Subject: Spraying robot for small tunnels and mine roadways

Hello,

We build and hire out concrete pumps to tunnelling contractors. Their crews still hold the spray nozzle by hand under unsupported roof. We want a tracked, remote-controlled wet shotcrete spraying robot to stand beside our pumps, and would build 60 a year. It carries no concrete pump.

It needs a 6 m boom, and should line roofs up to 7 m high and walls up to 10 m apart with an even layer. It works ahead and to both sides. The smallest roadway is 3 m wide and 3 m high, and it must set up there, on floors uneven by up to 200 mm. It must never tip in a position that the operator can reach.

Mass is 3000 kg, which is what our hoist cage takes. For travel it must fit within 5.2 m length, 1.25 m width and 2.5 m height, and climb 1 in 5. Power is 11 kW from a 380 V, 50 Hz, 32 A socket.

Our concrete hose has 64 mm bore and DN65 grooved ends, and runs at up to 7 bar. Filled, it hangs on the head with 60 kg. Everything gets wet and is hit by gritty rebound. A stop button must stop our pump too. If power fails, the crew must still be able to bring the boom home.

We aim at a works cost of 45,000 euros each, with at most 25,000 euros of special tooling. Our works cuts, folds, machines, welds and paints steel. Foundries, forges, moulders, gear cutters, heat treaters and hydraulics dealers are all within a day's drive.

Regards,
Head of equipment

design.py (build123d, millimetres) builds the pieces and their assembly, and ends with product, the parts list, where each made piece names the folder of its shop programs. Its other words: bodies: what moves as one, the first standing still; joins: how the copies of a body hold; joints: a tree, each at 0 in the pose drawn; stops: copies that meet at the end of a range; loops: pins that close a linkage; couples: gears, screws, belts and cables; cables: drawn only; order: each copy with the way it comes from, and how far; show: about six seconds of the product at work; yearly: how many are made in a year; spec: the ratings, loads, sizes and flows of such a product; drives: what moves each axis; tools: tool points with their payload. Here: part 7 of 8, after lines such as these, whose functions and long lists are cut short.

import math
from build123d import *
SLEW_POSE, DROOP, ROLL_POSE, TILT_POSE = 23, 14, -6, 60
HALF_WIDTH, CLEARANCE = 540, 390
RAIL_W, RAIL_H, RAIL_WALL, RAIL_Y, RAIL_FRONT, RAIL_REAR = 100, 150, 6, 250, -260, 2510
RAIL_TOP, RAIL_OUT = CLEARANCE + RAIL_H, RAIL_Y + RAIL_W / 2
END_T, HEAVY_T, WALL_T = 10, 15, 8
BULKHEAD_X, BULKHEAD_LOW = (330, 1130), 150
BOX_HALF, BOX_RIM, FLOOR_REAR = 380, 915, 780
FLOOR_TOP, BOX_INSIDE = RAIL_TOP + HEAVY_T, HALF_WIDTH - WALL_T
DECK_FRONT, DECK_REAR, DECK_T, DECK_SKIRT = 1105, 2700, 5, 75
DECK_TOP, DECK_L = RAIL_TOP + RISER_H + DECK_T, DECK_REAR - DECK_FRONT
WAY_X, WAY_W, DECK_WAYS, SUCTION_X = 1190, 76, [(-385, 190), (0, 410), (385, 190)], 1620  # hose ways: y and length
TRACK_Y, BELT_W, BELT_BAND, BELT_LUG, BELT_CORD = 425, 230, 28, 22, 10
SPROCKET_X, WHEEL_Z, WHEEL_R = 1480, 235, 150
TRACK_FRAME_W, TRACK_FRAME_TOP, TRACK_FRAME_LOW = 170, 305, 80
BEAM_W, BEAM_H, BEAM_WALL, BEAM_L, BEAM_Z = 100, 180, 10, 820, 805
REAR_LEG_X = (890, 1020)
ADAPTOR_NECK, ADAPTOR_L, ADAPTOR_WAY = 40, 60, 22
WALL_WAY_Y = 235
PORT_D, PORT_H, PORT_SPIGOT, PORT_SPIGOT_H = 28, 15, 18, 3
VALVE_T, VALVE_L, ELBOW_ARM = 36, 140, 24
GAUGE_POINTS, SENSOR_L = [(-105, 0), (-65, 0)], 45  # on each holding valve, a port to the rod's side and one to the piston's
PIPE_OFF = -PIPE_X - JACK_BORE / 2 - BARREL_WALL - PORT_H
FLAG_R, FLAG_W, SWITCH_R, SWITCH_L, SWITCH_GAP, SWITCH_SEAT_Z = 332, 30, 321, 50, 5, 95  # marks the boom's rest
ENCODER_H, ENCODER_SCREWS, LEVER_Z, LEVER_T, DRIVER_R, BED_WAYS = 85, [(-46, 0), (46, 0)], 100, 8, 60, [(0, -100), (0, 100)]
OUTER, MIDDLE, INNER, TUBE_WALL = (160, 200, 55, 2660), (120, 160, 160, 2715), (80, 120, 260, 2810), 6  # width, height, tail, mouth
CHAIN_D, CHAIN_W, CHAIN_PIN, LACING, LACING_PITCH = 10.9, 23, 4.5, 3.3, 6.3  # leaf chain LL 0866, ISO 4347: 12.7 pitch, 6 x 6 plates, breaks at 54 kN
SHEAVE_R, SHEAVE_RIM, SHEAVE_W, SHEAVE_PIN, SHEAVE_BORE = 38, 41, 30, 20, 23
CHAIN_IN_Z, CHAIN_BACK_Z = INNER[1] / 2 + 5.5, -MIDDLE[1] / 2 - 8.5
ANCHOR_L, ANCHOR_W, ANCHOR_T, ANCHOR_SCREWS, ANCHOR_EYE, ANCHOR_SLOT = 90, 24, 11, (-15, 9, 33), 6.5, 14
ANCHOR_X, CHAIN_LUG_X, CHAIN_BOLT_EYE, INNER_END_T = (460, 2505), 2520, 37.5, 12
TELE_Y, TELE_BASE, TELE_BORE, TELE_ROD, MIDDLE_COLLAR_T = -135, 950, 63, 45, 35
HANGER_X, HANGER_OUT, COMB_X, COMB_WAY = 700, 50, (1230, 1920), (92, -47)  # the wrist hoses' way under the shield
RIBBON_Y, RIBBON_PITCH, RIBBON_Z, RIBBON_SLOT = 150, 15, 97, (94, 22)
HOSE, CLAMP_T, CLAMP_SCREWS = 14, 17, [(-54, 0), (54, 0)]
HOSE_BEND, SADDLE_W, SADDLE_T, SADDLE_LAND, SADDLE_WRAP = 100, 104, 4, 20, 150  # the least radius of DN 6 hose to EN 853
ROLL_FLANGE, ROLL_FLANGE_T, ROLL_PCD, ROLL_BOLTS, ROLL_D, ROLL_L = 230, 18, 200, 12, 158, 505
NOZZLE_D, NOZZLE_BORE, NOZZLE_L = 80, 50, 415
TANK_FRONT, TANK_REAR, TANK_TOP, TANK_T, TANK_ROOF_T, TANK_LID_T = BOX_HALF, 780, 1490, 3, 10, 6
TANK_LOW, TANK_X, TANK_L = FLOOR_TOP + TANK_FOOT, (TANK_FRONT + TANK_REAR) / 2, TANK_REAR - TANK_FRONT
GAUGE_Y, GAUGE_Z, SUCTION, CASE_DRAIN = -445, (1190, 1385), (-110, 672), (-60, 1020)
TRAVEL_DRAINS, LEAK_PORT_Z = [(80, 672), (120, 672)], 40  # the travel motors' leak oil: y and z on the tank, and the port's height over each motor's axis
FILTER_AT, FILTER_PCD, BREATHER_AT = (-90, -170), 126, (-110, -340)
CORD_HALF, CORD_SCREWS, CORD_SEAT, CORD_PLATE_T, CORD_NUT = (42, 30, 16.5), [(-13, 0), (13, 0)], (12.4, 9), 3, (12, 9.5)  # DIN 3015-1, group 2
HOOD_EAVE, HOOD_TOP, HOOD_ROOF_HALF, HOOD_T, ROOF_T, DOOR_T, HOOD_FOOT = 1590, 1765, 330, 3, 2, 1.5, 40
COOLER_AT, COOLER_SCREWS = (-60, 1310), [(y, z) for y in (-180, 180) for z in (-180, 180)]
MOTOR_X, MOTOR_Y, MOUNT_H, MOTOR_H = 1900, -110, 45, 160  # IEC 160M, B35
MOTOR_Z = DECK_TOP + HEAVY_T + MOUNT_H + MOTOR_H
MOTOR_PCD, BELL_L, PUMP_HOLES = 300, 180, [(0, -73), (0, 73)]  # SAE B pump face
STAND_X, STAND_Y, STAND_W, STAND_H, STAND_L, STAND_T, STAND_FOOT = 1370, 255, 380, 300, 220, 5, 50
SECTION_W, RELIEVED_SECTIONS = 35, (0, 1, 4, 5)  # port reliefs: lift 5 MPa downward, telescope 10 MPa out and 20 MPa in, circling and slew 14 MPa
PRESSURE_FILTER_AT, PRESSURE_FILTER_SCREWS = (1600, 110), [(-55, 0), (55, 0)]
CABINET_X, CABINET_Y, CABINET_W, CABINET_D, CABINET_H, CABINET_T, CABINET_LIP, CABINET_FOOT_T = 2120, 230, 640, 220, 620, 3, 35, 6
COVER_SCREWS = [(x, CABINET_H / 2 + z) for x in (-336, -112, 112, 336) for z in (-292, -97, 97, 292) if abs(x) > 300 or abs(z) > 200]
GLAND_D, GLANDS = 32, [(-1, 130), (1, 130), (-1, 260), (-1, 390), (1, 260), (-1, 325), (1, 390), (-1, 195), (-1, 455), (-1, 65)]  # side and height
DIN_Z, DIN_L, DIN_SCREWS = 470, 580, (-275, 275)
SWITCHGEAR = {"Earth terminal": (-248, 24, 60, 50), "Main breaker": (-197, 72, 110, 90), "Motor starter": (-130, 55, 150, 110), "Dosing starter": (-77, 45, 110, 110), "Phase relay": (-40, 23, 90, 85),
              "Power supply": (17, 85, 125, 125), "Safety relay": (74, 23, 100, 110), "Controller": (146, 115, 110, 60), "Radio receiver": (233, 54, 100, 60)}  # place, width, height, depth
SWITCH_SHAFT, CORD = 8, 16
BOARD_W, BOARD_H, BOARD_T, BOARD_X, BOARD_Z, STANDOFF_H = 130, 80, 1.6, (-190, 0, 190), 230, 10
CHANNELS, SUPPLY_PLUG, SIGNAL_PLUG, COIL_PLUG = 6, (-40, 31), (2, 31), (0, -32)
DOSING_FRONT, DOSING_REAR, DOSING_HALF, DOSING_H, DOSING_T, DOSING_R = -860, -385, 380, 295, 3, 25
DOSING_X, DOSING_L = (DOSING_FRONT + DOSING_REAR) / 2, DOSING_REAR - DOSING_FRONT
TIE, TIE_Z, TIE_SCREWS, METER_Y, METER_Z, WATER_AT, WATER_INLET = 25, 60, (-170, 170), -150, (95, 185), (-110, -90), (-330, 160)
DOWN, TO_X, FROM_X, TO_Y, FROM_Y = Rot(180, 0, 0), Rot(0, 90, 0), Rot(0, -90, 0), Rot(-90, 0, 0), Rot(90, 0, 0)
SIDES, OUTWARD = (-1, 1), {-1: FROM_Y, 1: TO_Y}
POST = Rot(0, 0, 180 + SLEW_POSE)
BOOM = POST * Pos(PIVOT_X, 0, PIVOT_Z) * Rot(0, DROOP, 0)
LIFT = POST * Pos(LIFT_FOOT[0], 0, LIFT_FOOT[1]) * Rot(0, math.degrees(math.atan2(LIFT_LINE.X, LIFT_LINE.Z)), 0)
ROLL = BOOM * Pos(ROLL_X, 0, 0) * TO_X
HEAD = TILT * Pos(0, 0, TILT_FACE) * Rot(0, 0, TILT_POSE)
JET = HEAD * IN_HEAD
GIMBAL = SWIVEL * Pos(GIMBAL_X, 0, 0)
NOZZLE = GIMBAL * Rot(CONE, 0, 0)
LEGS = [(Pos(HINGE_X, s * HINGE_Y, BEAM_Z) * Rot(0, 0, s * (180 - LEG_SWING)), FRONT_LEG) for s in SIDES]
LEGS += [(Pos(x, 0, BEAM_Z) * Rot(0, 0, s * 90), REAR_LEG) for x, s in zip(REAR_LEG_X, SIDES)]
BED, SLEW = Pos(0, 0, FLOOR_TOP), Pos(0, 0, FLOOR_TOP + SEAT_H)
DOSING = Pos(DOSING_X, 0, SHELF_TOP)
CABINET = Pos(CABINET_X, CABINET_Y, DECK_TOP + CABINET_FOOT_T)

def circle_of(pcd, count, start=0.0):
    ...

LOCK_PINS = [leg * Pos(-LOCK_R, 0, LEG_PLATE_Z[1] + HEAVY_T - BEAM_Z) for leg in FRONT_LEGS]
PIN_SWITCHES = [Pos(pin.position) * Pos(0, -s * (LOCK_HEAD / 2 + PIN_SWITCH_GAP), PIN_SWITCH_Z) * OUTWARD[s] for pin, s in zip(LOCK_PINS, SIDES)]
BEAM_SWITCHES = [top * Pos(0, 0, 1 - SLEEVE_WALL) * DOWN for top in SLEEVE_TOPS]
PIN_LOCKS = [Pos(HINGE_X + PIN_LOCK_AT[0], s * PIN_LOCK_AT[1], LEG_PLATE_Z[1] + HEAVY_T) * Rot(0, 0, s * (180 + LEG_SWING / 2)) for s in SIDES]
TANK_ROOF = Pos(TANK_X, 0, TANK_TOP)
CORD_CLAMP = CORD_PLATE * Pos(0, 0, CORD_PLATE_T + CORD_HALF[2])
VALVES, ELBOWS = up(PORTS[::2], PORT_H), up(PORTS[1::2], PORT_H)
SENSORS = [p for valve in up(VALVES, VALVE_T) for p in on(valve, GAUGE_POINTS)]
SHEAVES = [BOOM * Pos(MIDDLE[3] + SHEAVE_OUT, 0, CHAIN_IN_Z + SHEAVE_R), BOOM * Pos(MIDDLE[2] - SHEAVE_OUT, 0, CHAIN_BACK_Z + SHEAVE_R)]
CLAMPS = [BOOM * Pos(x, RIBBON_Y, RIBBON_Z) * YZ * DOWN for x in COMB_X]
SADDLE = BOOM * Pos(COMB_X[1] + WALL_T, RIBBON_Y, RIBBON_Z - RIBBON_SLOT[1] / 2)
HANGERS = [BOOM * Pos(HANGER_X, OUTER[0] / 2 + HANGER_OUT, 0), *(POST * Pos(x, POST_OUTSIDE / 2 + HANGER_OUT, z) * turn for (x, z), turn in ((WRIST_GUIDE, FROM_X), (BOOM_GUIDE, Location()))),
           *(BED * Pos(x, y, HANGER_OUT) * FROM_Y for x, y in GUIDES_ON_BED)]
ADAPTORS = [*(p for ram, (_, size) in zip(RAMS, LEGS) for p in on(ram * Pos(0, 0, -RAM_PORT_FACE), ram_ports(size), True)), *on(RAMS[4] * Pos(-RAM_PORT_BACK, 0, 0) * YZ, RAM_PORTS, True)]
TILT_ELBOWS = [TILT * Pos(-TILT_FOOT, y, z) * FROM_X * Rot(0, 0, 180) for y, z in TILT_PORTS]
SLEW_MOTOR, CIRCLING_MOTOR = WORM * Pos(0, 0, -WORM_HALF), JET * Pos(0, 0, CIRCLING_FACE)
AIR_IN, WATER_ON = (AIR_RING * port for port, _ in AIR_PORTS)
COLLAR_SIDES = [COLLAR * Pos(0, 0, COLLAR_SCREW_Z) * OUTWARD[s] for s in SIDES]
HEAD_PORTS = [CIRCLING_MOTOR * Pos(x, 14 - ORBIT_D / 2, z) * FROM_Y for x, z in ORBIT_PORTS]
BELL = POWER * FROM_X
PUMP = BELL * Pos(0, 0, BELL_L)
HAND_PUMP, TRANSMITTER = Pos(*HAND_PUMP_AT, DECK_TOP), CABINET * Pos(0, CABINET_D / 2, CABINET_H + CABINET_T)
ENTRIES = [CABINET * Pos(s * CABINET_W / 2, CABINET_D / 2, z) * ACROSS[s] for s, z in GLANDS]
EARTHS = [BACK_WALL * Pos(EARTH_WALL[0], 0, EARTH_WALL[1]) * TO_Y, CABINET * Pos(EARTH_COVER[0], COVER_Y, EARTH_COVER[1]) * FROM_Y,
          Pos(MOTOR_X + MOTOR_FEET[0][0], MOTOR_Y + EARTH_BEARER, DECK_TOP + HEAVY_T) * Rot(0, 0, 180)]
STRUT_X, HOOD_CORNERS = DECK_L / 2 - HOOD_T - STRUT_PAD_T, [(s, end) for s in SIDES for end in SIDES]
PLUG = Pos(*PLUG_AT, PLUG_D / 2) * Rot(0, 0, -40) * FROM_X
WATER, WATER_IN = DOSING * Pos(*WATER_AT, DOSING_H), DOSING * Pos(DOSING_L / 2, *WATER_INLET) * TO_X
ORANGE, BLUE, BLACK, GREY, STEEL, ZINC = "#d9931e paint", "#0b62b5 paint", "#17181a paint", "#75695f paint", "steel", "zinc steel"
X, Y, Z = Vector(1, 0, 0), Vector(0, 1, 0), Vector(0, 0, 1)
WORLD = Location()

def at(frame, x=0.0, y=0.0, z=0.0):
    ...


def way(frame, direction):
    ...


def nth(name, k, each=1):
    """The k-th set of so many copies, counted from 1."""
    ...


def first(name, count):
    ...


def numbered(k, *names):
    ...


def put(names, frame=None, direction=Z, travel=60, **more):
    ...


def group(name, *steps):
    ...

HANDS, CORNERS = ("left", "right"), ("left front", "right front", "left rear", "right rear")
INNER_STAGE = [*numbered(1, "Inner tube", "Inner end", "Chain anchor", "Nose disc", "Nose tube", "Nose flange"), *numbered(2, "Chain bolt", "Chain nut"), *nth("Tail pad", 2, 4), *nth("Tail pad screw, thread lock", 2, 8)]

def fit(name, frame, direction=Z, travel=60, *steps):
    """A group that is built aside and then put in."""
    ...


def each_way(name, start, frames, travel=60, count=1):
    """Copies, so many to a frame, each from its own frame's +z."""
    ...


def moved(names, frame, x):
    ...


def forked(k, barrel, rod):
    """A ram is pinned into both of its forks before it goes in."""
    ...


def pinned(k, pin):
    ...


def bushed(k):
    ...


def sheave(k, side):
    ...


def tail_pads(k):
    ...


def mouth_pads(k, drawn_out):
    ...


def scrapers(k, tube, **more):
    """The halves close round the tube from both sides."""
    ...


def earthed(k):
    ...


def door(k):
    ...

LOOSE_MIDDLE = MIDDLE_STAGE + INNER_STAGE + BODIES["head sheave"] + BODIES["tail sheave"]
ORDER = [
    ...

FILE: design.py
    *fit("power unit", WORLD, Z, 100, put(numbered(1, "Pump motor", "Pump motor rotor")), put("Shaft coupling-1", BELL, Z, 70), put("Coupling set screw-1", BELL, -Y, 25), put("Bell housing-1", BELL, Z, 200),
         *each_way("Bell bolt", 1, [BELL * DOWN] * 4, 38),
         put(numbered(1, "Oil pump", "Oil pump rotor"), BELL, Z, 60), put(first("Pump screw", 2), BELL, Z, 40)),
    *each_way("Motor foot bolt", 1, [WORLD] * 4, 36), *(step for k in (1, 2) for step in fit(f"valve stand {k}", WORLD, Z, 60, put(f"Valve stand-{k}"), put(nth("Stand nut", k, 4), WORLD, -Z, 10))),
    put(first("Stand bolt", 8), WORLD, Z, 25), put(numbered(1, "Boom valve bank", "Leg valve bank"), WORLD), put(first("Valve bank screw", 8), WORLD, Z, 30),
    put("Pressure filter-1", WORLD), put(first("Pressure filter bolt", 2), WORLD, Z, 30), put("Hand pump-1", WORLD), put(first("Hand pump screw", 4), WORLD, Z, 30),
    *fit("cabinet", WORLD, Z, 100, put("Cabinet body-1"), put("Cabinet foot-1", WORLD, -Z), put("Cabinet roof-1", WORLD),
         *fit("cabinet flange", WORLD, Y, 60, put("Cabinet flange-1"), put(first("Cabinet nut", len(COVER_SCREWS)), WORLD, -Y, 10)), put([*first("DIN rail nut", 2), "Earth nut-1"], WORLD, -Y, 10),
         put(nth("Cabinet nut", 7, 2), WORLD, X, 10), put(numbered(2, "Stop station", "Emergency stop button"), WORLD, -X), put(first("Stop station screw", 2), WORLD, -X, 20), *earthed(1),
         put("DIN rail-1", WORLD, Y), put(first("DIN rail screw", 2), WORLD, Y, 15), put(numbered(1, *SWITCHGEAR), WORLD, Y, 30),
         put(first("Standoff", 12), WORLD, Y, 15), put(first("Valve driver board", 3), WORLD, Y), put(first("Board screw", 12), WORLD, Y, 15),
         *each_way("Cord grip", 1, ENTRIES[:2], 20), *each_way("Cable gland", 1, ENTRIES[2:], 20), *each_way("Gland nut", 1, [entry * DOWN for entry in ENTRIES], 15),
         put("Cabinet gasket-1", WORLD, Y), *fit("cabinet cover", WORLD, Y, 60, put("Cabinet cover-1"), put("Earth nut-2", WORLD, Y, 10), *earthed(2)), put(first("Cabinet cover screw", len(COVER_SCREWS)), WORLD, Y, 20),
         put("Main switch handle-1", WORLD, Y, 25)),
    put(first("Cabinet bolt", 4), WORLD, Z, 25), *earthed(3), *fit("transmitter", WORLD, Z, 60, put("Radio transmitter-1"), put(first("Transmitter magnet", 2), WORLD, -Z, 10)),
    put("Cord clamp half-1", WORLD, X, 20), put("Cord clamp half-2", WORLD, X, 20), put(first("Cord clamp screw", 2), WORLD, X, 35),
    # enclosure and dosing box
    *fit("hood", WORLD, Z, 1200, put("Front gable-1"), put(first("Purlin", 2), WORLD, X), put("Rear gable-1", WORLD, X), put(first("Hood post", 2), WORLD, X), put(nth("Hood post", 2, 2), WORLD, -X),
         put(first("Rest bearer", 2), WORLD, Z, 80), put("Roof-1", WORLD), put("Rest post-1", WORLD), put("Rest cradle-1", WORLD), put(["Strut pad-1", "Strut pad-3"], WORLD, X), put(["Strut pad-2", "Strut pad-4", *first("Gable nut", 6)], WORLD, -X, 20),
         put("Oil cooler-1", WORLD, -X), put(first("Cooler bolt", 4), WORLD, X, 20), put(numbered(1, "Stop station", "Emergency stop button"), WORLD, X), put(numbered(1, "Pump socket", "Start station"), WORLD, X), put(first("Rear panel screw", 6), WORLD, X, 20),
         put("Aerial-1", WORLD, X, 20), put("Panel nut-1", WORLD, -X, 15)),
    *(put(nth("Hood bolt", k, 2), path=[[0, 0, 25], [-50 * end, 0, 0], [0, 400 * s, 0]]) for k, (end, s) in enumerate(HOOD_CORNERS, 1)), *door(1), *door(2),
    *fit("dosing tray", WORLD, -X, 520, put("Dosing tray-1"), put(first("Dosing tie", 2), WORLD, Z, 260), put("Flow meter-1", WORLD, X), put(first("Flow meter screw", 2), WORLD, -X, 20),
         put(["Water hose tail-2", f"Cable gland-{len(GLANDS) - 1}"], WORLD, X, 20), put(["Back nut-2", f"Gland nut-{len(GLANDS) + 1}"], WORLD, -X, 15)),
    put(first("Dosing tray bolt", 4), WORLD, Z, 25), put("Dosing pump-1", WORLD, Z, 300), put(first("Dosing pump bolt", 4), WORLD, Z, 30),
    group("dosing cover", put("Dosing cover-1"), put("Water valve-1", WORLD, Z, 20), put("Back nut-1", WORLD, -Z, 20)), put("@dosing cover", path=[[0, 0, 20], [-520, 0, 0]]),
    put(nth("Dosing cover screw", 1, 2), WORLD, -Y, 25), put(nth("Dosing cover screw", 2, 2), WORLD, Y, 25),
    # the boom
    *fit("boom", BOOM, Z, 300, put("Outer tube-1"), put("Heel plate-1", BOOM, -Y), put("Heel plate-2", BOOM, Y), put("Pivot boss-1", BOOM, Y, 200), put("Cylinder foot-1", BOOM, -Y), put(first("Foot gusset", 2), BOOM, -Y, 100),
         put("Outer collar-1", BOOM, X), *fit("home switch", BOOM, -X, 45, put("Home switch-1"), put("Panel nut-5", BOOM, -X, 25)), put("Panel nut-4", BOOM, X, 20),
         put(["Hose hanger-1", *first("Hose comb", 2)], BOOM, Y), put("Hose saddle-1", BOOM, Y, 130), *each_way("Hose clamp", 1, CLAMPS, 20), *each_way("Hose clamp screw", 1, CLAMPS, 30, 2),
         put([*first("Shield bearer", 3), "Chain lug-1"], BOOM), put(first("Lug gusset", 2), BOOM), put(first("Bearer nut", 6), path=[way(BOOM, -5 * Z), way(BOOM, 60 * X)]), *bushed(1),
         *fit("middle stage", BOOM, X, 2700, put("Middle tube-1"), put("Middle collar-1", BOOM, X),
              put(first("Head ear", 2), BOOM, Z), put(first("Tail ear", 2), BOOM, -X), *tail_pads(1), *sheave(2, -X),
              *fit("inner stage", BOOM, X, 2600, put("Inner tube-1"), put("Inner end-1", BOOM, -X), put("Chain anchor-1", BOOM), put("Nose disc-1", BOOM, X), put("Nose tube-1", BOOM, X), put("Nose flange-1", BOOM, X),
                   *tail_pads(2), put("Chain nut-2", BOOM, -X, 15), put("Chain bolt-2", BOOM, -X, 70)),
              *mouth_pads(2, moved(INNER_STAGE, BOOM, 300)), *scrapers(2, "Middle"), *sheave(1, Z)),
         put("Chain anchor-2", BOOM, X, 240, aside=moved(LOOSE_MIDDLE, BOOM, 300)), put(first("Anchor screw", 3), BOOM, -Z, 20), *mouth_pads(1, moved(LOOSE_MIDDLE, BOOM, 300)),
         *scrapers(1, "Outer", aside=moved(LOOSE_MIDDLE, BOOM, 300)),
         *fit("chain bolt", BOOM, X, 60, put("Chain bolt-1"), put("Chain nut-1", BOOM, -X, 65)), put("Chain nut-3", BOOM, -X, 40),
         *fit("telescope ram", BOOM, -Y, 120, *forked(5, "Telescope barrel-1", "Telescope rod-1")), put(first("Telescope foot bolt", 2), BOOM, -X, 45), put(nth("Port adaptor", 5, 2), BOOM, -X, 40),
         put(first("Telescope end bolt", 2), BOOM, X, 45)),
    *pinned(1, "Post pin-1"), *pinned(3, "Rod pin-1"), put("Shield-1", BOOM, Z, 320), put(first("Shield bolt", 6), BOOM, Z, 20),
    # wrist and spray head
    put(numbered(1, "Roll actuator housing", "Roll actuator shaft"), BOOM, X, 30), *each_way("Roll flange screw", 1, [ROLL] * ROLL_BOLTS, 40), put("Wrist plate-1", BOOM, X), put(first("Wrist screw", 6), BOOM, X, 45),
    *fit("tilt unit", BOOM, X, 60, put(numbered(1, "Tilt actuator housing", "Tilt actuator shaft")), put(first("Port elbow", 2), BOOM, -X, 15), put(first("Test coupling", 2), BOOM, X, 15)),
    put(first("Tilt foot screw", 4), BOOM, X, 85),
    *fit("yoke", HEAD, -Z, 40, put("Yoke top-1"), put("Yoke face-1", JET, X), put("Yoke cheek-1", HEAD, -Y), put("Yoke cheek-2", HEAD, Y), *(put(f"Cheek bush-{k}", path=[way(JET, -15 * s * Y), way(JET, 300 * X)]) for k, s in enumerate(SIDES, 1))),
    put(first("Yoke screw", 6), HEAD, -Z, 30), put(numbered(1, "Circling motor", "Circling motor shaft"), JET, Z, 140), put(first("Circling motor screw", 4), JET, Z, 35),
    group("mixing body", put("Mixing tube-1"), put("Trunnion block-1", NOZZLE, -Z, 130), put("Nozzle link-1", NOZZLE, -X),
          *fit("gimbal", NOZZLE, -Z, 140, put("Gimbal ring-1"), put("Ring bush-1", GIMBAL, X, 25), put("Ring bush-2", GIMBAL, -X, 25)), put("Trunnion screw-1", NOZZLE, -X, 45), put("Trunnion screw-2", NOZZLE, X, 45),
          put("Hose elbow-1", NOZZLE, -Z, 20), put("Coupling half-1", NOZZLE, Y), put("Coupling half-2", NOZZLE, -Y), put(first("Coupling bolt", 2), NOZZLE, Y, 90), put(first("Coupling nut", 2), NOZZLE, -Y, 70)),
    put("@mixing body", path=[way(JET, 44 * Z), way(JET, 300 * X)]), put("Gimbal screw-1", JET, -Y, 35), put("Gimbal screw-2", JET, Y, 35), put(first("Oil fitting", 2), JET, -Y, 60),
    put("Eccentric-1", JET, Z, 90), put("Crank seal-1", NOZZLE, Z, 65), put(numbered(1, "Crank bearing inner ring", "Crank bearing outer ring"), NOZZLE, Z, 55), put("Crank circlip-1", NOZZLE, Z, 30),
    put("Shaft washer-1", JET, Z, 30), put("Shaft bolt, thread lock-1", JET, Z, 45), put("Link cover-1", NOZZLE, Z, 30), put(first("Link screw", 6), NOZZLE, Z, 30),
    put("Injector-1", NOZZLE, Z, 25), put("Rear injector O-ring-1", NOZZLE, Z, 120), put("Front injector O-ring-1", NOZZLE, Z, 80), put("Air ring-1", NOZZLE, Z, 120),
    *(put(f"{medium} {name}-1", port, Z, 20) for medium, port in (("Air", AIR_IN), ("Water", WATER_ON)) for name in ("port seal", "hose tail")),
    put("Ring nut-1", NOZZLE, Z, 70), put("Nozzle-1", NOZZLE, Z, 20), put("Nozzle collar-1", NOZZLE, Z, NOZZLE_L + 60),
    *(step for k, side in enumerate(COLLAR_SIDES, 1) for step in fit(f"clamp bolt {k}", side, Z, 30, put(f"Nozzle clamp bolt-{k}"), put(f"Nozzle clamp nut-{k}", side, -Z, 25))),
    put("Mains plug-1", WORLD),
]


# ---- Hoses, pipes, chains and wires
def through(body, frame, *points):
    """Points of a way on one body: (x, y, z), or (x, y, z, heading)."""
    return [(body, Vector(at(frame, *p[:3])), Vector(way(frame, p[3])) if len(p) > 3 else None) for p in points]


def headed(points):
    """Where no heading is given, the way runs on an arc through the point and its neighbours."""
    out = []
    for k, (body, here, heading) in enumerate(points):
        if heading is None:
            back, ahead = here - points[k - 1][1], points[k + 1][1] - here
            heading = back.normalized() * ahead.length + ahead.normalized() * back.length
        out.append((body, here, heading.normalized()))
    return out


def abreast(points, offset):
    """A way beside another; the offset is given at the first point and is carried along without twist."""
    out, offset = [], Vector(offset)
    points = headed(points)
    for (_, _, before), (body, here, heading) in zip(points[:1] + points, points):
        offset -= (before + heading) * (offset.dot(heading) / (1 + before.dot(heading)))
        out.append((body, here + offset, heading))
    return out


def cable(d, *runs, finish="black rubber"):
    points = headed([point for run in runs for point in run])
    return {"d": d, "finish": finish, "through": [[body, [round(v, 1) for v in here], [round(v, 3) for v in heading]] for body, here, heading in points]}


def fixed(*points):
    return through("frame", WORLD, *points)


def from_bank(side, section, port, y):
    """From a working port of a valve bank over its coils, and down toward the deck at y."""
    x, start, top = STAND_X + 28 * port, side * STAND_Y + SECTION_W * (section - 3.5), DECK_TOP + STAND_H + 122
    down = WAY_X + 14 * port
    return fixed((x, start, top, Z), ((x + down) / 2, start, top + (x - down) / 2, -X), (down, start, top, -Z), (down, y, DECK_TOP + 130, -Z))


def under_deck(y, end=TANK_FRONT):
    return fixed((WAY_X, y, UNDER_TANK + 85, -Z), (WAY_X - 85, y, UNDER_TANK, -X), (end, y, UNDER_TANK, -X))


def wrist_hose(n):
    """Roll, tilt and circling take two hoses each. They are clamped along the outer tube, and hang from its saddle in loops that are long enough for the telescope's whole stroke."""
    (x, y), s, lane = circle_of(31, 6, 30)[n], SIDES[n % 2], RIBBON_Y + RIBBON_PITCH * (n - 2.5)
    run = through("boom", BOOM, (COMB_X[0] - 40, lane, RIBBON_Z, X), (COMB_X[1], lane, RIBBON_Z, X))
    run += [p for a in (20, 90 - DROOP) for p in through("boom", SADDLE * Pos(SADDLE_LAND, lane - RIBBON_Y, HOSE / 2 - HOSE_BEND) * Rot(0, a, 0), (0, 0, HOSE_BEND + 1, X))]
    return cable(HOSE, from_bank(-1, 2 + n // 2, s, y - 335), abreast(WRIST_LOOM, (x, y, 0)), run, abreast(DROPS[n // 2], way(POST, 7.5 * s * Y)), WRIST_ENDS[n])


def boom_hose(n):
    """Lift and telescope take two hoses each. They lie in a slack loop in the slew box, and arch from there to their eye on the post."""
    (x, y), s = circle_of(24, 4, 45)[n], SIDES[n % 2]
    return cable(HOSE + 2, from_bank(-1, n // 2, s, y - 400), abreast(BOOM_LOOM, (x, y, 0)), BOOM_ENDS[n])


def track_hose(k, s):
    side = SIDES[k]
    y = side * (30 + 8 * s)
    return cable(HOSE, from_bank(-1, 6 + k, s, y), fixed((WAY_X + 14 * s, y, CLEARANCE + 60, -Z), (SPROCKET_X - 130 + 30 * s, y, WHEEL_Z + 20), (SPROCKET_X + 22 * s, side * (TRACK_Y - TRACK_FRAME_W / 2 - 140), WHEEL_Z, side * Y)))


def leak_hose(k):
    """From the top of a travel motor's case, over the bulkhead and straight into the tank."""
    side, (y, z) = SIDES[k], TRAVEL_DRAINS[k]
    return cable(HOSE, fixed((SPROCKET_X, side * (TRACK_Y - TRACK_FRAME_W / 2 - 140), WHEEL_Z + LEAK_PORT_Z, -side * Y), (SPROCKET_X - 60, 30 + 70 * side, CLEARANCE), (1290, y, RAIL_TOP),
                             (BULKHEAD_X[1], y, UNDER_TANK, -X), (TANK_REAR + PORT_H, y, z, -X)))


def slew_hose(s):
    y = 170 + 9 * s
    return cable(HOSE, from_bank(-1, 5, s, y), under_deck(y, TANK_REAR), through("frame", SLEW_MOTOR, (-16, -18 * s, -230, Z), (-16, -18 * s, -150, Z)))


def ram_hose(k, s):
    side, y = SIDES[k % 2], RAM_LANES[k] + 6.5 * s
    port = ADAPTORS[2 * k + (s * side > 0 if k < 2 else s > 0)]
    rise = through(f"{HANDS[k]} leg" if k < 2 else "frame", port, (0, 0, ADAPTOR_L, -Z))
    floor = UNDER_TANK - 10
    run = under_deck(y) + fixed((160, side * 385 + 6.5 * s, floor), (-60, side * 430 + 9 * s, floor, -X), (-150 - 14 * s * side, side * 399 + 14 * s, floor + 18, -X - 1.4 * side * Y + 0.5 * Z)) if k < 2 else under_deck(y)[:1]
    return cable(LEG_HOSE, from_bank(1, RAM_SECTIONS[k], s, y), run, rise)


def jack_way(k):
    (leg, size), side, beam = LEGS[k], SIDES[k % 2], f"{CORNERS[k]} beam"
    if k > 1:
        return fixed((DECK_FRONT, JACK_LANES[k], DECK_TOP + 520, -X)) + through("frame", leg, (size["mouth"], 0, 140, X)) + through(beam, leg, (660, 0, 112, X), (790, 0, 240), (835, 0, 440, X + 3 * Z))
    wall, floor = (side * WALL_WAY_Y, BEAM_Z), FLOOR_TOP + 14
    run = under_deck(JACK_LANES[k]) + fixed((200, side * 372 + 30, floor + 4), (-70, side * 468, floor, -X), (-218, side * 403, floor, -X - 1.2 * side * Y), (-285, wall[0] + side * 15, 700, Z - 0.4 * side * Y), (-BOX_HALF + WALL_T, *wall, -X))
    return run + through(f"{HANDS[k]} leg", leg, (200, side * 130, 0), (size["mouth"], side * 80, 0, X)) + through(beam, leg, (770, side * 75, 0, X), (885, side * 80, 110), (950, side * 40, 340, X + 4 * Z))


def jack_hose(k, s):
    start = from_bank(1, RAM_SECTIONS[k] + 1, s, JACK_LANES[k] + 6.5 * s)
    return cable(LEG_HOSE, start if k < 2 else start[:1], abreast(jack_way(k), (0, 6.5 * s, 0)), through(f"{CORNERS[k]} beam", VALVES[k], (-VALVE_L, 19 * s, VALVE_T / 2, X)))


def jack_lead(k):
    """From the controller over the valve banks, and then tied to the jack's hoses."""
    gland_, (y, z) = (8, circle_of(12, 3)[k]) if k < 3 else (5, (0, 7))
    over = fixed((1660, 340 + 7 * k, 1190), (1420, 300 + 7 * k, 1290, -X - 0.2 * Y))
    down = fixed((1190, 0.6 * JACK_LANES[k] + 110, 1250), (WAY_X - 26, JACK_LANES[k], DECK_TOP + 130, -Z)) if k < 2 else []
    end = through(f"{CORNERS[k]} beam", SENSORS[2 * k], (-45, 0, SENSOR_L + 32, X), (0, 0, SENSOR_L, -Z))
    return cable(5, from_device("Controller", 15, 7 * k - 14), through("frame", CABINET, (90, 150 + 7 * k, 370), (-200, 140 + 7 * k, GLANDS[gland_][1] - 15)), out_of(gland_, y, z), over, down,
                 abreast(jack_way(k), (-10, 0, 0) if k < 2 else (0, 0, 10)), end)


def sensor_link(k):
    """The bus goes on from a jack's first sensor to its second."""
    apart = math.dist(*GAUGE_POINTS)
    return cable(5, through(f"{CORNERS[k]} beam", SENSORS[2 * k], (0, 0, SENSOR_L, Z), (apart / 2, 0, SENSOR_L + apart / 2, X), (apart, 0, SENSOR_L, -Z)))


def leg_switch_lead(k):
    """From the controller through the right valve stand to the first switch of a pair: with the jack's hoses to a front leg's lock pin, or to the right rear beam."""
    start = [*from_device("Controller", -30, 7 * k), *through("frame", CABINET, (90, 110 + 7 * k, 220), (-150, 110 + 7 * k, 85)), *out_of(9, *circle_of(12, 3)[k]), *fixed((1500, 330 + 20 * k, 780, -X + 0.3 * Z))]
    if k > 1:
        return cable(5, start, fixed((1260, 245, 900), (1150, 110, 1010)), through("frame", BEAM_SWITCHES[3], (0, 0, -SWITCH_L, Z)))
    side = SIDES[k]
    across = fixed((1270, 395, 850)) if k else fixed((1265, 200, 870), (1238, -90, 880))
    rise = fixed((-262, side * 232, 680, Z - 0.5 * side * Y), (-277, side * 215, 880, Z))
    return cable(5, start, across, fixed((WAY_X + 26, JACK_LANES[k], DECK_TOP + 130, -Z)), abreast(jack_way(k)[:6], (10, 0, 0)), rise, through("frame", PIN_SWITCHES[k], (0, 0, -SWITCH_L, Z)))


def leg_switch_link(k):
    """On to the pair's second switch: over the hinge, with slack, to the front beam's, or to the left rear beam's."""
    if k > 1:
        return cable(5, through("frame", BEAM_SWITCHES[3], (0, 0, -SWITCH_L, -Z)), fixed((sum(REAR_LEG_X) / 2, 0, 1000, -X)), through("frame", BEAM_SWITCHES[2], (0, 0, -SWITCH_L, Z)))
    side = SIDES[k]
    return cable(5, through("frame", PIN_SWITCHES[k], (0, 0, -SWITCH_L, -Z)), fixed((-330, side * 265, 975, -X), (-410, side * 370, 1000)), through(f"{HANDS[k]} leg", BEAM_SWITCHES[k], (0, 0, -SWITCH_L, Z)))


def encoder_lead(n, name, x):
    y = -52 - 8 * n
    return cable(6, from_device(name, x, 7), through("frame", CABINET, (20, 170, 300 - 10 * n), (-220, 140, 205)), out_of(7, 7 * n - 3.5, -3),
                 fixed((1700, 290, 830), (1700, 90, 745 - 8 * n), (1560, 15, 710 - 8 * n), (1400, 0, 715 - 8 * n), (WAY_X + 15, y, DECK_TOP, -Z), (BULKHEAD_X[1], y + 15, CLEARANCE + 75, -X),
                       (BULKHEAD_X[0], y + 15, CLEARANCE + 75, -X), (100, y - 30, CLEARANCE + 80), (8 * n - 4, BED_WAYS[0][1], FLOOR_TOP, Z)), through("frame", BED, (8 * n - 4, -34.8, 50, Y)))


def lanyard(k):
    hand = HANDS[k]
    return cable(2, through(f"{hand} lock pin", LOCK_PINS[k], (0, 0, 24, Z), (-20, 0, 60)), through("frame", PIN_LOCKS[k], (-20, 0, 65), (-55, 0, 25, -Z), (-15, 0, 3, X)), finish="stainless steel")


def terminal(name, end, x=0.0):
    """On the upper (1) or lower (-1) face of a device on the rail."""
    place, _, height, _ = SWITCHGEAR[name]
    return place + x, 32, DIN_Z + end * height / 2


def link(d, finish, end, one, other, y=0.0):
    a, b = terminal(one[0], end, one[1]), terminal(other[0], end, other[1])
    return cable(d, through("frame", CABINET, (*a, end * Z), ((a[0] + b[0]) / 2, a[1] + y, DIN_Z + end * 112, X * (b[0] - a[0])), (*b, -end * Z)), finish=finish)


def to_board(d, finish, name, x, board, plug):
    start, end = terminal(name, -1, x), (BOARD_X[board] - plug[0], CABINET_T + STANDOFF_H + BOARD_T, BOARD_Z + plug[1])
    return cable(d, through("frame", CABINET, (*start, -Z), ((start[0] + end[0]) / 2, 70, DIN_Z - 135), (end[0], end[1] + 30, end[2], -Y), (*end, -Y)), finish=finish)


def out_of(k, y=0.0, z=0.0):
    """Through the k-th gland of the cabinet, outward."""
    return through("frame", ENTRIES[k], (z, y, -20, Z), (z, y, 35, Z))


def from_device(name, x=0.0, y=0.0):
    return through("frame", CABINET * Pos(0, y, 0), (*terminal(name, -1, x), -Z))


def coil_loom(board, *points):
    start = (BOARD_X[board], CABINET_T + STANDOFF_H + BOARD_T, BOARD_Z + COIL_PLUG[1])
    y, z = circle_of(10.5, 3)[board]
    return cable(9, through("frame", CABINET, (*start, Y), (start[0] - 50, 90 + 12 * board, start[2] + 35, 0.5 * Z - X)), out_of(2, y, z), fixed(*points), finish="grey rubber")


def earth(k, *runs):
    return cable(5, *runs, through("frame", EARTHS[k], (24, 0, 3.2, -X)), finish=EARTH_WIRE)


def leaf_chain(start, sheave_, s, end):
    """Half a turn round a sheave of the middle stage; s = 1 at its mouth, -1 at its tail."""
    wrap = through("middle stage", sheave_, (0, 0, s * SHEAVE_R, s * X), (s * SHEAVE_R, 0, 0, -s * Z), (0, 0, -s * SHEAVE_R, -s * X))
    return cable(CHAIN_D, through("boom", BOOM, (*start, s * X)), wrap, through("inner stage", BOOM, (*end, -s * X)), finish="blackened steel")


UNDER_TANK = (FLOOR_TOP + TANK_LOW) / 2
LEG_HOSE, PIPE, EARTH_WIRE = 12, 12, "green plastic"
RAM_SECTIONS, RAM_LANES, JACK_LANES = (0, 6, 4, 2), (-158, 382, 330, -458), (-186, 410, 130, 200)
# Each loom is held in an eye on the bed and in one on the post. Between them 1.4 m is free, in a sleeve, to wind half a turn either way round the post; its arch is drawn as it stands.
WRIST_ARCH = [*fixed((280, -375, 930), (340, -280, 1040), (250, -120, 1235)), *through("post", HANGERS[1], (-30, 0, 0, X), (WALL_T + 10, 0, 0, X))]
BOOM_ARCH = [*fixed((240, -495, 930), (300, -405, 1165), (350, -290, 1205)), *through("post", POST, (-240, 250, 1145)), *through("post", HANGERS[2], (0, 0, 0, X))]
WRIST_LOOM = [*under_deck(-335), *through("frame", HANGERS[3], (0, 0, 0, -X)), *fixed((90, -385, 630), (-25, -412, 750, Z), (90, -415, 870, X + 0.1 * Z)), *WRIST_ARCH,
              *through("post", POST, (-240, 172, 1545), (-370, 180, 1668), (-450, 175, 1785), (-370, 170, 1890)),
              *through("boom", BOOM, (60, 165, 10, X)), *through("boom", HANGERS[0], (0, 0, 0, X))]
DROPS = [through("boom", POST, (x, y, 950, -Z), *loop) + through("inner stage", POST, *tie) for x, y, loop, tie in (
    (1730, 120, ((1665, 40, 640), (1580, -60, 340), (1630, -140, 140), (1810, -170, 55), (2110, -90, 125)), ((2430, 130, 365), (2620, 260, 535, 2 * X + Y + Z))),
    (1720, 150, ((1665, 75, 640), (1545, -30, 320), (1570, -115, 95), (1790, -135, 30), (2140, -55, 120)), ((2460, 165, 385), (2650, 285, 510, 3 * X + Y))),
    (1710, 180, ((1670, 110, 640), (1520, 10, 300), (1515, -80, 70), (1760, -95, 20), (2175, -20, 110)), ((2490, 200, 375), (2685, 335, 480, 3 * X + 1.5 * Y + 0.5 * Z))))]

TILT_INLETS = [through("wrist", elbow, (ELBOW_ARM, 0, PIPE_OFF, -X)) for elbow in TILT_ELBOWS]
ROLL_LOOP = through("inner stage", POST, (2780, 310, 570, 4 * X - Z), (2905, 300, 430), (2895, 250, 255), (2795, 130, 140), (2660, 20, 200), (2560, 0, 370), (2530, 10, 550), (2570, 25, 750), (2620, 40, 900, X + 4 * Z))
WRIST_ENDS = [
    *(abreast(ROLL_LOOP, way(POST, 7.5 * s * Y)) + through("inner stage", ROLL, (ROLL_D / 2 + 22, 18 * s, 170, -X)) for s in SIDES),
    through("inner stage", POST, (2790, 290, 470), (2830, 160, 340), (2740, -30, 160), (2700, -210, 80)) + through("wrist", POST, (2785, -270, 200), (2900, -90, 480)) + TILT_INLETS[0],
    through("inner stage", POST, (2770, 270, 420), (2750, 130, 280), (2660, -60, 95), (2610, -230, 100)) + through("wrist", POST, (2680, -270, 260), (2830, -80, 480)) + TILT_INLETS[1],
    *(abreast(through("inner stage", POST, (2830, 400, 460), (2940, 430, 360), (3000, 490, 245), (3050, 610, 155), (3205, 740, 140)) + through("wrist", POST, (3400, 800, 175), (3550, 730, 250), (3595, 560, 345))
              + through("head", POST, (3570, 330, 490), (3480, 110, 650, Z - X - Y)), way(POST, 7.5 * s * Y)) + through("head", port, (0, 0, 100, -Z)) for s, port in zip(SIDES, HEAD_PORTS)),
]
BOOM_LOOM = [*under_deck(-400, TANK_FRONT + 25), *through("frame", HANGERS[4], (0, 0, 0, -X)), *fixed((50, -472, 620), (-45, -478, 735, Z), (70, -484, 850, X)), *BOOM_ARCH,
             *through("post", POST, (20, 170, 1070), (150, 160, 1020, X - 0.3 * Y - 0.3 * Z))]
BOOM_ENDS = [
    *(through("lift barrel", LIFT, (280, 90 + 15 * s, 130), (290, 20 * s, 300), (215, 19 * s, 375)) + through("lift barrel", VALVES[4], (-VALVE_L - 50, 19 * s, VALVE_T / 2 + 12), (-VALVE_L, 19 * s, VALVE_T / 2, X)) for s in SIDES),
    *(through("post", POST, (290, 40 + 10 * s, 985), (280, -90 + 10 * s, 1000), (140, -160 + 9 * s, 1050), (-70, -165 + 9 * s, 1150), (-200, -165 + 9 * s, 1440), (-215, -170 + 9 * s, 1640))
      + through("boom", BOOM, (260, TELE_Y - 15 + 9 * s, 10, X)) + through("boom", adaptor, (0, 0, ADAPTOR_L + 160, -Z), (0, 0, ADAPTOR_L, -Z)) for s, adaptor in zip(SIDES, ADAPTORS[8:])),
]
PUMP_X, COOLER_X, BANK_Z = MOTOR_X - BELL_L, DECK_REAR - HOOD_T - 65, DECK_TOP + STAND_H + 60
FILTER = Pos(*PRESSURE_FILTER_AT, DECK_TOP + 45)

# Supply rails
#   380 V, 3 phases and earth, 25 A: mains plug, trailing cable 4 x 6 mm2 (clamped on the tank's back, so no pull reaches its gland), main breaker 32 A; from there 6 mm2 to both starters, the phase relay and the power supply.
#   Earth: the terminal block takes the cables' green-yellow cores, and bonds cabinet, cover and frame, each at a screw of its own on bare metal.
#   24 V, 20 A: power supply, with a fused output each for the radio receiver, the controller, the safety relay and the cooler's fan (3.3 A).
#   24 V behind the safety relay, 8 A a contact: both starters' coils, the concrete pump's socket, and the three valve driver boards, each fused at 7 A.
#   Its loop runs through both stop buttons (rear gable; beside the leg levers), the radio's stop and the slew's cam switches. The start button closes it again.
# Loads and inputs
#   Pump motor, 11 kW, 22 A: motor starter, cable 4 x 6 mm2. Dosing pump, 0.55 kW: dosing starter, fused at 4 A, cable 4 x 1.5 mm2.
#   Boom valve bank, 16 coils of 0.8 A (slew, lift, telescope, roll, tilt, circling, two tracks): boards 1 to 3, a loom each. The operator works them from the radio transmitter.
#   Leg valve bank (four beams, four jacks): hand levers; its enabling coil is on board 3. Its load signal reaches the pump through the boom bank's shuttle valve.
#   Brakes are hydraulic: holding valves on jacks, lift, telescope, roll and tilt; a self-locking worm on the slew; spring brakes in the travel drives.
#   Pump socket: the radio receiver's relay starts and stops the concrete pump, in series with a contact of the safety relay.
#   Controller inputs, a cable each: the pressure filter's switch, the slew encoder, the slew switch, the telescope's home switch, each jack's two pressure sensors (CANopen),
#   and three pairs of leg switches in series: each front beam's with its lock pin's, and the two rear beams'. A broken lead reads as a leg that is in.
# Limits
#   The encoder counts turns and needs no homing: the controller stops the slew at 180 degrees either way, and the slew switch checks it over the rest. The cams open the stop loop at 185 degrees.
#   A foot's load is 5027 mm2 times the pressure over the piston less 2564 mm2 times that under it, so what the holding valve locks in cancels.
#   A jack that has read over 40 kN has run onto its stop, and counts as lifted until it has been drawn back.
#   The machine is set up once all six leg switches are closed and, with the closed boom within 30 degrees of ahead, each foot bears 2.5 kN and all four 26 to 36 kN.
#   Only then does the telescope go out, and only within REACH_SECTOR; the slew leaves that sector only with the home switch closed.
#   At work one foot may lift. When two neighbouring feet together bear under 1.5 kN, or a leg switch opens, the boom moves only toward home.
#   Until it is set up, the boom stays closed and moves at creep speed. The other axes are steered by eye.
# Recovery
#   Without the radio, the boom bank's levers work every axis and both tracks. Without 24 V or the mains, or with the slew on a cam, the hand pump feeds them:
#   it opens the holding valves and the travel brakes, and turns the slew back. The check valve in the pressure filter keeps its oil off the main pump.
CABLES = [
    leaf_chain((CHAIN_LUG_X + HEAVY_T + CHAIN_BOLT_EYE, 0, CHAIN_IN_Z + 2 * SHEAVE_R), SHEAVES[0], 1, (ANCHOR_X[0] + ANCHOR_L / 2 - ANCHOR_EYE, 0, CHAIN_IN_Z)),
    leaf_chain((ANCHOR_X[1] - ANCHOR_L / 2 + ANCHOR_EYE, 0, CHAIN_BACK_Z), SHEAVES[1], -1, (INNER[2] - INNER_END_T - CHAIN_BOLT_EYE, 0, CHAIN_BACK_Z + 2 * SHEAVE_R)),
    # oil: tank, pump, pressure filter, both banks, cooler, return filter
    cable(38, fixed((TANK_REAR + PORT_H, *SUCTION, X), (980, SUCTION[0], 625), (1200, SUCTION[0], 560), (SUCTION_X - 150, SUCTION[0], 505, X), (SUCTION_X, SUCTION[0], DECK_TOP, Z), (SUCTION_X, SUCTION[0], MOTOR_Z - 70, Z))),
    cable(20, fixed((PUMP_X - 50, MOTOR_Y + 58, MOTOR_Z, Y), (PUMP_X - 15, 50, MOTOR_Z - 12)), through("frame", FILTER, (125, 0, 80, -Z), (42, 0, 0, -X))),
    cable(20, through("frame", FILTER, (-42, 0, 0, -X), (-108, -15, 75, Z)), fixed((1490, 50, BANK_Z - 110), (1435, 20, BANK_Z - 20), (STAND_X + 20, 140 - STAND_Y, BANK_Z + 20, -Y))),
    cable(20, fixed((STAND_X - 30, 140 - STAND_Y, BANK_Z - 20, Y), (STAND_X - 30, STAND_Y - 140, BANK_Z - 20, Y))),
    cable(20, fixed((STAND_X + 25, 140 - STAND_Y, BANK_Z - 25, Y), (STAND_X + 25, STAND_Y - 140, BANK_Z - 25, Y))),
    cable(10, fixed((STAND_X - 25, 140 - STAND_Y, BANK_Z + 30, Y), (1430, -20, BANK_Z + 60), (1545, -20, BANK_Z - 10)), through("frame", PUMP, (95, 30, 145, -Y))),  # load signal
    cable(10, fixed((STAND_X - 45, STAND_Y - 140, BANK_Z + 6, -Y), (STAND_X - 45, 140 - STAND_Y, BANK_Z + 6, -Y))),  # the leg bank's load signal
    cable(HOSE, through("frame", PUMP, (70, 0, 50, X)), fixed((1590, -85, 1200), (1300, -50, 1250), (DECK_FRONT, -50, 1190), (TANK_REAR + PORT_H, *CASE_DRAIN, -X))),  # leak oil
    leak_hose(0), leak_hose(1),
    cable(HOSE, fixed((SUCTION_X, MOTOR_Y - 58, MOTOR_Z - 35, -Y)), through("frame", HAND_PUMP, (0, 38, 60, -Y))),  # the hand pump draws from the main pump's inlet
    cable(10, through("frame", HAND_PUMP, (0, -38, 60, -Y)), fixed((1540, -478, 830), (STAND_X + 75, -470, BANK_Z - 35), (STAND_X + 42, -140 - STAND_Y, BANK_Z - 22, Y))),
    cable(24, fixed((STAND_X, -140 - STAND_Y, BANK_Z, -Y), (STAND_X + 95, -488, BANK_Z + 15, X), (2000, -420, 1170), (COOLER_X, COOLER_AT[0] - 165, COOLER_AT[1] - 150, X))),
    cable(24, fixed((COOLER_X, COOLER_AT[0] - 165, COOLER_AT[1] + 150, -X), (1900, -290, 1520), (DECK_FRONT, -200, 1620, -X)), through("frame", TANK_ROOF * Pos(*FILTER_AT), (75, 0, 55, -X))),
    # working lines
    *(wrist_hose(n) for n in range(6)), *(boom_hose(n) for n in range(4)), *(slew_hose(s) for s in SIDES), *(track_hose(k, s) for k in (0, 1) for s in SIDES),
    *(hose(k, s) for k in range(4) for hose in (ram_hose, jack_hose) for s in SIDES),
    cable(48, headed(WRIST_LOOM)[-len(WRIST_ARCH) - 6:-6], finish="#d9931e plastic"), cable(44, headed(BOOM_LOOM)[-len(BOOM_ARCH) - 2:], finish="dark grey plastic"),  # the looms' sleeves
    lanyard(0), lanyard(1),
    *(cable(PIPE, through(body, valve, (-VALVE_L, 0, PIPE_OFF, -X)), through(body, elbow, (ELBOW_ARM, 0, PIPE_OFF, -X)), finish=ORANGE) for body, valve, elbow in zip([*(f"{corner} beam" for corner in CORNERS), "lift barrel"], VALVES, ELBOWS)),
    # water: inlet, pump, flow meter, valve. The hoses for water, air and concrete are coupled to the head on site.
    cable(16, through("frame", WATER_IN, (0, 0, -14, -Z)), through("frame", DOSING, (90, -310, 130), (0, -170, 100, Y))),
    cable(16, through("frame", DOSING, (-65, METER_Y, METER_Z[0], -X), (DOSING_T + 45 - DOSING_L / 2, METER_Y, METER_Z[0], -X))),
    cable(16, through("frame", DOSING, (DOSING_T + 45 - DOSING_L / 2, METER_Y, METER_Z[1], X)), through("frame", WATER, (0, 0, -14, Z))),
    # 380 V
    cable(CORD, from_device("Main breaker"), through("frame", CABINET, (-197, 95, 220, -Z)), out_of(0),
          fixed((1685, 250, 850), (1680, 60, 1130), (1500, -60, 1290), (DECK_FRONT, -210, 1310, -X - 0.3 * Y), (860, -300, 1290)),
          through("frame", CORD_CLAMP, (0, CORD_HALF[1] / 2, 0, -Y), (0, -CORD_HALF[1] / 2, 0, -Y)),
          fixed((802, -540, 1110), (805, -572, 950), (790, -580, 700), (740, -590, 400), (600, -690, 60), (420, -850, 8, -X - 0.9 * Y),
                (-350, -1426, 8), (-807, -1929, 8), (-1244, -2213, 8), (-1583, -1988, 8), (-2052, -1161, 8), (-2480, -820, 14)), through("frame", PLUG, (0, 0, 0, Z))),
    cable(CORD, from_device("Motor starter"), through("frame", CABINET, (-70, 100, 290), (150, 125, 160)), out_of(1), fixed((2560, 270, 860), (2480, 90, 1040), (2250, -30, 1080), (MOTOR_X + 270, MOTOR_Y + 30, MOTOR_Z + 190, -X))),
    cable(10, from_device("Dosing starter"), through("frame", CABINET, (-170, 90, 345)), out_of(3, 3),
          fixed((1660, 290, 1040), (1530, 20, 900), (1400, 0, 760), (WAY_X + 10, 65, DECK_TOP, -Z), (BULKHEAD_X[1], 60, CLEARANCE + 75, -X), (BULKHEAD_X[0], 40, CLEARANCE + 75, -X), (RAIL_FRONT, 0, CLEARANCE + 75, -X), (DOSING_REAR - 15, 0, CLEARANCE + 75, -X)),
          through("frame", DOSING, (62, 0, 115, -X))),
    link(5, "brown plastic", 1, ("Main breaker", 18), ("Motor starter", 0)), link(5, "brown plastic", 1, ("Main breaker", 6), ("Dosing starter", 0), 8),
    link(5, "brown plastic", 1, ("Main breaker", -6), ("Phase relay", 0), 16), link(5, "brown plastic", 1, ("Main breaker", -18), ("Power supply", -20), 24),
    # earth: from the trailing cable to the terminal block, and on to the cabinet, its cover and the frame
    link(5, EARTH_WIRE, -1, ("Main breaker", -10), ("Earth terminal", 6)),
    earth(0, through("frame", CABINET, (*terminal("Earth terminal", 1, 6), Z), (-243, 22, 535, Z))),
    earth(1, through("frame", CABINET, (*terminal("Earth terminal", 1, -6), Z), (-250, 110, 575), (-150, 130, 545), (-170, 200, 545))),
    earth(2, from_device("Earth terminal", -6), through("frame", CABINET, (-260, 80, 345)), out_of(5, 5), fixed((1705, 320, 900), (1740, 170, 760), (1900, 85, 695))),
    # 24 V
    link(3, "red plastic", 1, ("Power supply", 10), ("Safety relay", 0)), link(3, "red plastic", 1, ("Power supply", 20), ("Controller", -20), 12), link(3, "red plastic", 1, ("Power supply", 30), ("Radio receiver", 10), 24),
